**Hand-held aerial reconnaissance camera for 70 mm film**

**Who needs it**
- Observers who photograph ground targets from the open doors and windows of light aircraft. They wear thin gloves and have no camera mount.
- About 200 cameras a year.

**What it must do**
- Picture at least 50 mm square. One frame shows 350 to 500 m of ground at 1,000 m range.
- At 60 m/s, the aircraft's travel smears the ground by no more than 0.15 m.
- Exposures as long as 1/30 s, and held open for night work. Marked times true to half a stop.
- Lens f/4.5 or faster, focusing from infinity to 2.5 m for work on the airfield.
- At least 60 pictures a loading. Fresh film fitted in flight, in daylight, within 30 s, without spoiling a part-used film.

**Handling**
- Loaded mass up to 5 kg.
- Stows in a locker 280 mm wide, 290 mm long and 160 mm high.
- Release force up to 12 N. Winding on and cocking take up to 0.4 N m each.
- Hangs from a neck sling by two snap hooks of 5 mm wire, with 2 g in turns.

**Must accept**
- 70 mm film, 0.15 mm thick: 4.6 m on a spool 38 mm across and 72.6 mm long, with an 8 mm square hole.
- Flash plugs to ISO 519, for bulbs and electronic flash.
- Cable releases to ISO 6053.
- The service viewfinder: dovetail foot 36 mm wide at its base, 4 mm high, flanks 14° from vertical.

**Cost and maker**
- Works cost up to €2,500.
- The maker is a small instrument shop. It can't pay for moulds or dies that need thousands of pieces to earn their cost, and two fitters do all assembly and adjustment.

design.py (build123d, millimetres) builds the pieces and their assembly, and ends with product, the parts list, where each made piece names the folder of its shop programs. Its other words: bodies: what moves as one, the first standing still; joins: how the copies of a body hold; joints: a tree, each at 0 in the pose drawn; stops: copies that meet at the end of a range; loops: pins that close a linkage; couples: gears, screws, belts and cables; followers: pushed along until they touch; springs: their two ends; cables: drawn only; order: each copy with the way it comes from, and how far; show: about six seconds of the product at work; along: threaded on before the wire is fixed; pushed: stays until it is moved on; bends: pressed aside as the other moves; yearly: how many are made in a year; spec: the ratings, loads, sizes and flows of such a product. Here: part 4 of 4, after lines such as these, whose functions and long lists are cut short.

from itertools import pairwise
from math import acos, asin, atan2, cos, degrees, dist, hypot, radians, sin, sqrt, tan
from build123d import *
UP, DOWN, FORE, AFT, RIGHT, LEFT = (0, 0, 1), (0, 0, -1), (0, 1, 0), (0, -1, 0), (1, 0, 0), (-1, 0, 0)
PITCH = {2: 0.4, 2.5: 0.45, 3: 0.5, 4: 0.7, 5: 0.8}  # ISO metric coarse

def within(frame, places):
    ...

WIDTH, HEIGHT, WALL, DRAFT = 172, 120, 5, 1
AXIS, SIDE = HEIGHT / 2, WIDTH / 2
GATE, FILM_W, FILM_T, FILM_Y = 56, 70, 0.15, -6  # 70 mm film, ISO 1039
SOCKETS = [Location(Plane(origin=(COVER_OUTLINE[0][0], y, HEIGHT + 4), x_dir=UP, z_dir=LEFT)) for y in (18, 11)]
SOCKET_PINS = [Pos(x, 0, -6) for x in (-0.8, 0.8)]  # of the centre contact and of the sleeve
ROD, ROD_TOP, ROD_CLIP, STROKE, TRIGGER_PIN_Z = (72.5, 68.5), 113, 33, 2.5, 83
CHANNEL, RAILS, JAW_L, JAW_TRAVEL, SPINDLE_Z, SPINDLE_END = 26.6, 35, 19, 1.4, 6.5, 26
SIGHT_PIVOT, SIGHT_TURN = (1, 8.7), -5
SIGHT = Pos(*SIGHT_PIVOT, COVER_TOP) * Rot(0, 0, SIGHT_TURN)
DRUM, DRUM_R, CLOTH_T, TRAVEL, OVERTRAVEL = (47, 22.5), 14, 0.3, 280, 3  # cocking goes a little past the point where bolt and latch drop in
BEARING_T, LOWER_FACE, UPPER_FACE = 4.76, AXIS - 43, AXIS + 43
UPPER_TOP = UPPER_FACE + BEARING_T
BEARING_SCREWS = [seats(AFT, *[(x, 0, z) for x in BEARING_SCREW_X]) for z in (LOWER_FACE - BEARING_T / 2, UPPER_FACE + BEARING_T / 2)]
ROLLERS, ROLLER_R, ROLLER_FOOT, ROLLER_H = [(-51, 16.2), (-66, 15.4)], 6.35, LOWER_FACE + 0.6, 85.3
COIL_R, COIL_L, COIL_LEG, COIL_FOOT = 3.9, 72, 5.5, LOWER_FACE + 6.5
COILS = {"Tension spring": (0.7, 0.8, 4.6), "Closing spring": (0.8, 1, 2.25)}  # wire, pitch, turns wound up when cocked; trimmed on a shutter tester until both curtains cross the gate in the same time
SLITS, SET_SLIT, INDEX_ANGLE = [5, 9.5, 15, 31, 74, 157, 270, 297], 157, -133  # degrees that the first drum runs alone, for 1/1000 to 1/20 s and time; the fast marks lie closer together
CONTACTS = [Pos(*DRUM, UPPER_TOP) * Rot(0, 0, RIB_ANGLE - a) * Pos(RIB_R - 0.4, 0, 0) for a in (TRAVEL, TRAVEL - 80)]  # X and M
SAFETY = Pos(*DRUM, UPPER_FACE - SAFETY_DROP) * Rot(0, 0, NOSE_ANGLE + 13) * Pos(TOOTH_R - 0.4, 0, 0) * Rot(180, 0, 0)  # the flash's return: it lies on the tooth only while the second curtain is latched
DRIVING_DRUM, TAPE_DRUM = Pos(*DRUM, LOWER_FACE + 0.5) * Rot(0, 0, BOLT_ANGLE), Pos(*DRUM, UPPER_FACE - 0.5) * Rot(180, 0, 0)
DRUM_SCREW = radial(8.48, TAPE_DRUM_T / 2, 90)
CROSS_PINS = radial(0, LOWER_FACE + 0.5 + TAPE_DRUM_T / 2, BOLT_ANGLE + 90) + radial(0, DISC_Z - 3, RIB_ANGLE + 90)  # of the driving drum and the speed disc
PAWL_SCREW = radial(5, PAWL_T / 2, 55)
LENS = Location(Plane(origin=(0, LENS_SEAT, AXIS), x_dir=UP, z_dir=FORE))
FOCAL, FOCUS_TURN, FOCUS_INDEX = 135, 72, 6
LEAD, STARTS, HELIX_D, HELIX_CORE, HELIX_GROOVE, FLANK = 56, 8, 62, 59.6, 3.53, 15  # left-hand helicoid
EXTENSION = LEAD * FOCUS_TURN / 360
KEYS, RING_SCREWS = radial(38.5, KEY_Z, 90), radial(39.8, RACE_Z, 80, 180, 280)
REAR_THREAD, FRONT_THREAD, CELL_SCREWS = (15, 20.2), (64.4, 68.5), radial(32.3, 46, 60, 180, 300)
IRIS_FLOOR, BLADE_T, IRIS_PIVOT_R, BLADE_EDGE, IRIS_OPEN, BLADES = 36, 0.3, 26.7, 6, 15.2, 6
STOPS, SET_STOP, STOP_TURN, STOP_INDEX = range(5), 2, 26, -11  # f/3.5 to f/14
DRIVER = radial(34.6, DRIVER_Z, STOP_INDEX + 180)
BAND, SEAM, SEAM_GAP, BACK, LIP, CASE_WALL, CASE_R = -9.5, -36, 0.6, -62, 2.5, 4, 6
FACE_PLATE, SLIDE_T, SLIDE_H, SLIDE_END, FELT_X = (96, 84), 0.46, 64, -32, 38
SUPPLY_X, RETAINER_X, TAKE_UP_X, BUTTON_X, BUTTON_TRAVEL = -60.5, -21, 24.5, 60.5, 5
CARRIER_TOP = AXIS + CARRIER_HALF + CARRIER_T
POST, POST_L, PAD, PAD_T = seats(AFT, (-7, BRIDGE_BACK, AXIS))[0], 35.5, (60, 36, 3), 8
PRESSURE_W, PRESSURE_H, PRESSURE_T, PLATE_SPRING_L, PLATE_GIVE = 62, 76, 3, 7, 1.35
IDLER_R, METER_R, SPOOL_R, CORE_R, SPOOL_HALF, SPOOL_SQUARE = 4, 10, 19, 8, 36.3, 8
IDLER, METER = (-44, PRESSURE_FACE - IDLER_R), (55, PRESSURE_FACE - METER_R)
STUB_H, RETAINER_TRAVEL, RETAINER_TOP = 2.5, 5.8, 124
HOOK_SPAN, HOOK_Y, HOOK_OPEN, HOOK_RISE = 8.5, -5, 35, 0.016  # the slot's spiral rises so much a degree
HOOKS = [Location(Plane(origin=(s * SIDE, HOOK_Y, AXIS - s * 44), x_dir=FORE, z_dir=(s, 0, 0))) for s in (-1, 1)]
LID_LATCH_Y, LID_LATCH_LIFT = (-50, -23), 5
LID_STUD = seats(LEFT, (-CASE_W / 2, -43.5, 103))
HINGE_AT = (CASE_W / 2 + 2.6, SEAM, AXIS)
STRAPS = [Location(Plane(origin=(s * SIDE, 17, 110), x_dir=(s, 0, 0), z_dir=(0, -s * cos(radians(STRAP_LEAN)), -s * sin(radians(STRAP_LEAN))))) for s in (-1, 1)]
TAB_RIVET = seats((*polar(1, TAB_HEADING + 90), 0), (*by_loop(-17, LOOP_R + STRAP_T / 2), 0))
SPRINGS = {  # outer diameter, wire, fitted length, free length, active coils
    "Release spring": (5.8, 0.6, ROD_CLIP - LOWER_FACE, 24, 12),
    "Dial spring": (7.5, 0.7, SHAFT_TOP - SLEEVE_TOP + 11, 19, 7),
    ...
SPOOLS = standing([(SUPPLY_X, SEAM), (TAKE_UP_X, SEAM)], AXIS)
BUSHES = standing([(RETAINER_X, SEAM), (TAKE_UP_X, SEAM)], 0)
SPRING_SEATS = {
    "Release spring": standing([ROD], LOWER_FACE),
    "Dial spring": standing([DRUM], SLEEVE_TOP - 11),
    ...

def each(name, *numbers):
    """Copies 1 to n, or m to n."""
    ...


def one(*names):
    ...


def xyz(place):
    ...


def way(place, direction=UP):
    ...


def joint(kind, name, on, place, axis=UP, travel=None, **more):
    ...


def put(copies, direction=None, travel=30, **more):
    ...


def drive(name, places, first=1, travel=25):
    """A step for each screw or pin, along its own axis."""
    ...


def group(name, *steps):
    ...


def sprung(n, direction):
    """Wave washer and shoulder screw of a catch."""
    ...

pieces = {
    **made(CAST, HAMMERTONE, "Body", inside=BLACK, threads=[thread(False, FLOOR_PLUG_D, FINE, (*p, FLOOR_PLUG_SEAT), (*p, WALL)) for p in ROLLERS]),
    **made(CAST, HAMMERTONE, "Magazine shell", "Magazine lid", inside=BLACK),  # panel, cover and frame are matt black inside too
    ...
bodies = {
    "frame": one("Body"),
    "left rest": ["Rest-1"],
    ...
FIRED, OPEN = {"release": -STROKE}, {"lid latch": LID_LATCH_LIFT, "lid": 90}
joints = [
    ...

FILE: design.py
    joint("slide", "magazine", "frame", Pos(0, 0, AXIS), AFT, [0, 30], comes_out=True, after={"left hook": -HOOK_OPEN, "right hook": -HOOK_OPEN}, holds_by=one("Hook", "Stud")),
    *[joint("hinge", name, "magazine", p, UP, [-HOOK_OPEN, 0], holds_by=[f"Wave washer-{k}", f"Hook-{k}"]) for k, name, p in zip((1, 2), ("left hook", "right hook"), HOOKS)],  # it must wedge within 11 degrees of 0, so that its catch springs up behind it

    joint("slide", "dark slide", "magazine", Pos(0, 0, AXIS), RIGHT, [0, SIDE - SLIDE_END], comes_out=True, holds_by=one("Felt", "Dark slide")),
    joint("slide", "lid latch", "magazine", Pos(xyz(LID_STUD[0])), UP, [0, LID_LATCH_LIFT], holds_by=["Wave washer-3", "Lid latch-1"]),
    joint("hinge", "lid", "magazine", Pos(HINGE_AT), UP, [0, 180], after={"lid latch": LID_LATCH_LIFT}, holds_by=["Lid latch-1", "Stud-3"]),
    joint("slide", "carrier", "magazine", POST, UP, [0, 20], comes_out=True, after=OPEN, holds_by=one("Carrier pad", "Carrier post")),
    joint("slide", "pressure plate", "carrier", Pos(0, FILM_Y, AXIS), AFT, [0, PLATE_GIVE]),
    joint("hinge", "wind", "carrier", SPOOLS[1], after={"frame pawl": BUTTON_TRAVEL}, holds_by=one("Knob washer", "Winding knob")),  # the button is let go once the film moves, and the pawl ends the frame
    joint("hinge", "supply", "carrier", SPOOLS[0]),
    joint("hinge", "idler", "carrier", Pos(*IDLER, AXIS)),
    joint("hinge", "meter", "carrier", Pos(*METER, AXIS)),
    joint("slide", "frame pawl", "carrier", Pos(BUTTON_X, SEAM, CARRIER_TOP), LEFT, [0, BUTTON_TRAVEL]),
    joint("slide", "retainer", "carrier", BUSHES[0], DOWN, [0, RETAINER_TRAVEL], after=OPEN),
]

joins = [
    *[[f"Rest pin-{k}", f"Rest bracket-{k}", "press"] for k in (1, 2)],
    *[[a, b, "press"] for a, b in [one("Knob pin", "Clamp knob"), one("Knob pin", "Clamp spindle"), one("Sight bead", "Sight leaf"), one("Sight pin", "Sight leaf"),
                                   one("Retainer rod", "Retainer button"), one("Release rod", "Release arm"), one("Release bolt", "Release arm"), one("Pick-up pin", "Driving drum"), one("Pick-up sleeve", "Pick-up pin"),
                                   one("Drum pin", "Driving drum"), one("Drum pin", "Drum shaft"), one("Disc pin", "Speed disc"), one("Disc pin", "Drum shaft"), one("Dial pin", "Trip cam"),
                                   one("Dial stop", "Speed disc"), one("Tyre", "Metering roller")]],
    *[[copy, holder + "-1", "press"] for name, count, holder in [("Drum bush", 2, "Centre drum"), ("Jaw pin", 2, "Jaw"), ("Stop pin", 3, "Upper plate"), ("Spool stub", 2, "Retainer arm"), ("Carrier dowel", 2, "Bridge")]
      for copy in each(name, count)],
    ["Flash plate-1", "Top cover-1", "glue"], ["Catch pad-1", "Body-1", "glue"], ["Felt-1", "Magazine shell-1", "glue"], ["Long bar-1", "First curtain-1", "glue"], ["Edge bar-1", "Second curtain-1", "glue"],
    ["Button felt-1", "Carrier top-1", "glue"], ["Carrier pad-1", "Magazine lid-1", "glue"],
    *[[pin, holder + "-1", "glue"] for pin, holder in [("Trigger pin-1", "Trigger"), ("Sight stop-1", "Top cover"), ("Driver screw-1", "Aperture ring"), ("Guide key-1", "Lens mount"),
                                                       *[(pin, "Focus ring") for pin in each("Focus ring screw", 3)], *[(pin, "Barrel") for pin in each("Blade pin", BLADES)]]],  # retaining compound
    ["Release button-1", "Release rod-1", "rests"],  # captive under the flange; it stays up when a cable release pushes the rod
    *[[f"Buckle-{k}", f"Strap-{k}", "linked"] for k in (1, 2)],
]

shutter = group(
    "shutter", put("Shutter frame"), put("Lower plate", FORE, 80), *drive("Plate screw", BEARING_SCREWS[0]), put("Pillar", UP), put("Pillar screw", DOWN),
    group("second drum", put("Centre drum"), put("Drum bush", DOWN), put(["Drum bush-2"], UP)),
    group("drums", put("Driving drum"), put("Pick-up pin", UP), put("Pick-up sleeve", UP), put("Drum shaft", UP), *drive("Drum pin", CROSS_PINS[:1], travel=30), put("@second drum", UP, 130),
          put("Tape drum", UP, 50), *drive("Drum screw", within(TAPE_DRUM, DRUM_SCREW))),
    put("@drums", UP, 120), put(each("Spring plug", 2), UP, 120), put(each("Plug nut", 2), DOWN), put(one(*COILS), UP, 120), put(each("Tension roller", 2), UP, 120),
    put("Second curtain", in_place="wound"), put("Edge bar", UP, 110), put("First curtain", in_place="wound"), put("Long bar", UP, 110), put("Mask", UP, 110),
    group("latch", put("Latch shaft"), put("Pawl", UP, 40), put("Pawl screw", way(PAWL_SCREW[0])), put("Latch clip", LEFT)), put("Latch spring", FORE), put("@latch", UP, 120),
    *[group(f"contact {k}", put([insulator]), put([f"Contact leaf-{k}"], way(c, LEFT)), put([f"Leaf screw-{k}"], way(c, LEFT)))
      for k, insulator, c in zip((1, 2, 3), each("Contact block", 2) + one("Safety block"), [*CONTACTS, SAFETY])],
    group("upper plate", put("Upper plate"), put(each("Stop pin", 3), UP), put("Buffer", UP), put("@contact 1", UP), put("@contact 2", UP), put(each("Block screw", 2), UP), put("@contact 3", DOWN), put("Safety screw", DOWN)),
    put("@upper plate", UP, 50), *drive("Plate screw", BEARING_SCREWS[1], 5), put(["Pillar screw-2"], UP), put(["Latch clip-2"], LEFT, 9),
    group("speed disc", put("Speed disc"), put("Dial stop", UP)), put("@speed disc", UP, 40), *drive("Disc pin", CROSS_PINS[1:], travel=13), put(["Pawl-2"], UP), put(["Pawl screw-2"], way(PAWL_SCREW[0])),
    group("trip cam", put("Trip cam"), put("Dial pin", DOWN)), put("@trip cam", UP), put("Dial spring", UP), put("Dial cap", UP),
    group("release", put("Release arm"), put("Release rod", UP), put("Release bolt", UP)), put("Release spring", FORE), put("@release", DOWN, 110), put("Release clip", FORE))

fittings = [
    put(each("Floor plug", 2), DOWN), group("cover", put("Top cover"), put(each("Flash socket", 2), LEFT), put("Sight stop", UP), put("Flash plate", UP)), put("@cover", UP), put(each("Cover screw", 5), UP),
    put("Speed dial", UP), put("Dial screw", RIGHT), put("Release button", UP), put("Release flange", UP), put(each("Flange screw", 2), UP),
    group("shoe", put("Shoe"), put("Clamp spindle", LEFT, 50), put("Jaw", LEFT), put(each("Jaw pin", 2), DOWN), put("End plate", RIGHT), put(each("End plate screw", 2), RIGHT), put("Clamp knob", LEFT), put("Knob pin", UP)),
    put("Catch seat", UP), put("Catch pad", UP), put("Side catch", UP), put(["Wave washer-6"], UP), put("Catch screw", UP), put("@shoe", UP), put(each("Shoe screw", 3), UP),
    put("Sight base", UP), *sprung(5, UP), group("sight leaf", put("Sight leaf"), put("Sight bead", UP)), put("@sight leaf", UP), put("Sight pin", way(SIGHT, AFT), 40),
    put("Front panel", FORE), put(each("Panel screw", 4), FORE), group("trigger", put("Trigger"), put("Trigger pin", AFT)), put("@trigger", FORE, 40), put("Trigger screw", FORE),
    put(each("Rest bracket", 2), FORE), put(each("Rest screw", 4), FORE), put(each("Rest", 2), FORE), put(each("Rest washer", 4), FORE), put("Rest pin", LEFT), put(["Rest pin-2"], RIGHT),
    *[step for k, side in ((1, LEFT), (2, RIGHT)) for step in (
        group(f"tab {k}", put([f"Buckle-{k}"]), put([f"Buckle tab-{k}"], in_place="threaded"), put([f"Tab rivet-{k}"], way(STRAPS[k - 1] * TAB_RIVET[0]))),
        put([f"Strap-{k}"], side, 50), put([f"Strap plate-{2 * k - 1}"], side, 50), put(each("Strap screw", 4 * k - 3, 4 * k - 2), side, 50),
        put(f"@tab {k}", side, 50), put([f"Strap plate-{2 * k}"], side, 50), put(each("Strap screw", 4 * k - 1, 4 * k), side, 50))],
]

lens = group(
    "lens",
    group("front cell", put("Front cell"), put("Front flint", FORE, 40), put("Lens spacer", FORE), put("Front crown", FORE), put(["Lens ring-2"], FORE), put(one("Plunger", "Plunger ball"), FORE)),
    group("barrel", put("Barrel"), put(one("Flint", "Crown"), AFT, 50), put("Lens ring", AFT, 50), put(each("Blade pin", BLADES), FORE), put(each("Iris blade", BLADES)[::2], FORE), put(each("Iris blade", BLADES)[1::2], FORE),
          put("Iris ring", FORE), put("Aperture ring", FORE), put("Driver screw", way(LENS * DRIVER[0])), put("@front cell", FORE), *drive("Cell screw", within(LENS, CELL_SCREWS)), put("Hood", FORE)),
    put("Lens mount"), put("Felt ring", FORE), put("Focus ring", FORE), *drive("Focus ring screw", within(LENS, RING_SCREWS)), put("@barrel", FORE, 60, lead=-LEAD, at=xyz(LENS)), *drive("Guide key", within(LENS, KEYS)),
    put("Focus shim", AFT), put("Lens plate", AFT), put(each("Mount screw", 4), AFT))

carrier = group(
    "carrier",
    group("carrier top", put("Carrier top"), put(each("Bush", 2), UP), put(each("Bush nut", 2), DOWN), put("Supply boss", UP), put("Supply spindle", DOWN), put("Supply screw", UP), put("Frame pawl", DOWN), put("Button cover", UP), put("Button felt", UP),
          put(one("Pawl button", "Guide screw"), UP), put("Winding spindle", DOWN, 50), put("Knob washer", UP), put("Winding knob", UP), put("Winder screw", UP)),
    group("meter", put("Metering roller"), put("Tyre", DOWN, 90)),
    put("Bridge"), put(each("Carrier dowel", 2), FORE), put(each("Plate spring", 4), FORE), put("Pressure plate", FORE), put(each("Keeper screw", 2), AFT), put("Carrier post", AFT),
    put("Pawl spring", RIGHT), put("@carrier top", UP), put(each("Carrier screw", 3, 4), UP), put("Idler", DOWN), put("@meter", DOWN), put("Retainer spring", UP),
    group("retainer rod", put("Retainer rod"), put("Retainer button", UP)), put("@retainer rod", UP, 130),
    group("retainer arm", put("Retainer arm"), put(each("Spool stub", 2), UP)), put(one("Full spool", "Take-up spool"), DOWN, 90), put("@retainer arm", DOWN), put("Retainer clip", AFT),
    put("Carrier floor", DOWN), put(each("Carrier screw", 2), DOWN), put("Film", in_place="wound"))

magazine = group(
    "magazine", carrier, put("Magazine shell"), put("@carrier", AFT, 60), put("Felt", FORE), put("Face plate", FORE), put(each("Face screw", 4), FORE), put("Dark slide", RIGHT, 125),
    group("lid", put("Magazine lid"), put("Carrier pad", FORE)), put("@lid", AFT), put(one("Shell leaf", "Lid leaf"), RIGHT), put(each("Hinge screw", 6), RIGHT),
    group("lid latch", put("Lid latch"), put("Latch grip", LEFT), put(each("Grip screw", 2), RIGHT)), put("@lid latch", LEFT), *sprung(3, LEFT), *sprung(4, LEFT), put(["Stud-3"], LEFT))


def wire(colour, pin, lane, contact, *run):
    """Soldered to a socket's pin, led along the cover's hollow, and soldered to a leaf's tail."""
    along = [[(x, lane, pin.position.Z), RIGHT] for x in (-70, 20)]
    return {"d": 1.2, "finish": colour + " plastic", "through": [["frame", *point] for point in [[xyz(pin), RIGHT], *along, *run, [xyz(contact * Pos(0, -24.8, 3.2)), way(contact, RIGHT if contact in CONTACTS else LEFT)]]]}


product = {
    "name": "Aerial reconnaissance camera",
    "yearly": 200,
    "pieces": pieces,
    "bodies": bodies,
    "joins": joins,
    "joints": joints,
    "stops": [{"joint": "first drum", "at": angle, "between": one("Speed disc", stop)} for angle, stop in ((-TRAVEL, "Buffer"), (OVERTRAVEL, "Stop pin"))],
    "loops": [{"between": ["release", "trigger"], "type": "slot", "at": (*ROD, TRIGGER_PIN_Z), "axis": FORE, "along": RIGHT}],
    "couples": [
        {"follows": "jaw", "drive": "clamp", "ratio": PITCH[5] / 360, "between": one("Shoe", "Clamp spindle")},
        {"follows": "barrel", "drive": "focus", "ratio": LEAD / 360, "between": one("Barrel", "Focus ring"), "left": True, "starts": STARTS},
        # Curtains and film are not endless: their ends are cemented to drum and roller, or tucked into the spools, and the ratios change as they wind
        {"follows": "first roller", "drive": "first drum", "between": ["Tension roller-1", "Tape drum-1"], "belt": "First curtain-1"},
        {"follows": "second roller", "drive": "second drum", "between": ["Tension roller-2", "Centre drum-1"], "belt": "Second curtain-1"},
        {"follows": "meter", "drive": "wind", "between": one("Tyre", "Take-up spool"), "belt": "Film-1", "crossed": True},
        {"follows": "idler", "drive": "wind", "between": one("Idler", "Take-up spool"), "belt": "Film-1", "crossed": True},
        {"follows": "supply", "drive": "wind", "between": one("Full spool", "Take-up spool"), "belt": "Film-1"},
    ],
    "followers": [
        {"joint": "latch", "between": ["Pawl-2", "Trip cam-1"], "toward": 1},
        {"joint": "detent", "between": one("Plunger ball", "Iris ring"), "toward": -1},
        *[{"joint": f"blade {k}", "between": [f"Iris blade-{k}", "Iris ring-1"], "pushed": True} for k in range(1, BLADES + 1)],
    ],
    "bends": [[f"Contact leaf-{k}", "Speed disc-1"] for k in (1, 2)] + [[f"Hook catch-{k}", f"Hook-{k}"] for k in (1, 2)],
    "springs": [
        *[{"copy": f"{name}-{k + 1}", "from": [fixed, xyz(seat)], "to": [moving, xyz(seat * Pos(0, 0, SPRINGS[name][2]))]}
          for name, fixed, moving in [("Release spring", "frame", "release"), ("Dial spring", "speed", "first drum"), ("Latch spring", "frame", "latch"), ("Plate spring", "pressure plate", "carrier"),
                                      ("Pawl spring", "carrier", "frame pawl"), ("Retainer spring", "carrier", "retainer")] for k, seat in enumerate(SPRING_SEATS[name])],
        *[{"copy": copy, "from": ["frame", (x + COIL_R, y - 1, COIL_FOOT - COIL_LEG)], "to": [body, (x + COIL_R, y + 1, COIL_FOOT + COIL_L + COIL_LEG)]}
          for copy, body, (x, y) in zip(one(*COILS), ("first roller", "second roller"), ROLLERS)],
    ],
    "cables": [  # X and M run to their leaves; the rib passes the current by shaft and centre drum to the safety leaf, which is wired to both sleeves
        wire("red", SOCKETS[0] * SOCKET_PINS[0], 22.5, CONTACTS[0], [(42, 38, HEIGHT + 3), RIGHT], [(68, 34, HEIGHT - 4), (0.3, 0, -1)]),
        wire("blue", SOCKETS[1] * SOCKET_PINS[0], 20, CONTACTS[1], [(29, 34, HEIGHT + 1), (0.5, 1, -0.3)], [(36, 42, UPPER_TOP + 4), (0.2, 1, -0.4)]),
        wire("black", SOCKETS[0] * SOCKET_PINS[1], 21, SAFETY, [(36, 39, HEIGHT + 4), (1, 0.5, -0.4)], [(44, 42, HEIGHT - 6), (0.2, 0.5, -1)], [(52, 56, UPPER_TOP), (0.3, 0.3, -1)], [(52, 56, UPPER_FACE - 5), (-0.3, 0, -1)]),
        {"d": 1.2, "finish": "black plastic", "through": [["frame", xyz(socket * SOCKET_PINS[1]), FORE] for socket in SOCKETS[::-1]]},
    ],

    "order": [
        shutter, lens, magazine, put("Body"), put("@shutter", AFT, 90), put(each("Frame screw", 4), AFT), *fittings, put("@lens", FORE), put(each("Lens plate screw", 4), FORE), put("@magazine", AFT),
        put("Hook", LEFT), *sprung(1, LEFT), put("Stud", LEFT), put(["Hook-2"], RIGHT), *sprung(2, RIGHT), put(["Stud-2"], RIGHT),
        put("Hook catch", LEFT), put(each("Hook catch screw", 2), LEFT), put(["Hook catch-2"], RIGHT), put(each("Hook catch screw", 3, 4), RIGHT),
    ],
    "show": [
        {"move": {"dark slide": 65, "swivel": -90 - SIGHT_TURN, "sight": 90}, "seconds": 1.2},
        {"move": {"focus": FOCUS_TURN, "aperture": -STOP_TURN * SET_STOP}, "seconds": 1.2},
        {"move": FIRED, "seconds": 0.3},
        {"move": {"first drum": -SET_SLIT - 3}, "seconds": 0.6, "steady": True},
        {"move": {"first drum": -SET_SLIT - 32, "second drum": -42}, "seconds": 0.15, "steady": True},
        {"move": {"first drum": -TRAVEL, "second drum": -120}, "seconds": 0.25, "steady": True},
        {"move": {"second drum": -TRAVEL}, "seconds": 0.35, "steady": True},
        {"move": {"frame pawl": BUTTON_TRAVEL}, "seconds": 0.3},
        {"move": {"wind": 360 * METER_R / CORE_R}, "seconds": 1.6},
    ],
    "spec": {
        "grams": 4500,
        "work": [
            {"drive": "focus", "by": "hand", "out": "barrel", "travel": EXTENSION, "newtons": 5},
            {"drive": "clamp", "by": "finger", "out": "jaw", "travel": JAW_TRAVEL, "newtons": 200},
        ],
    },
}
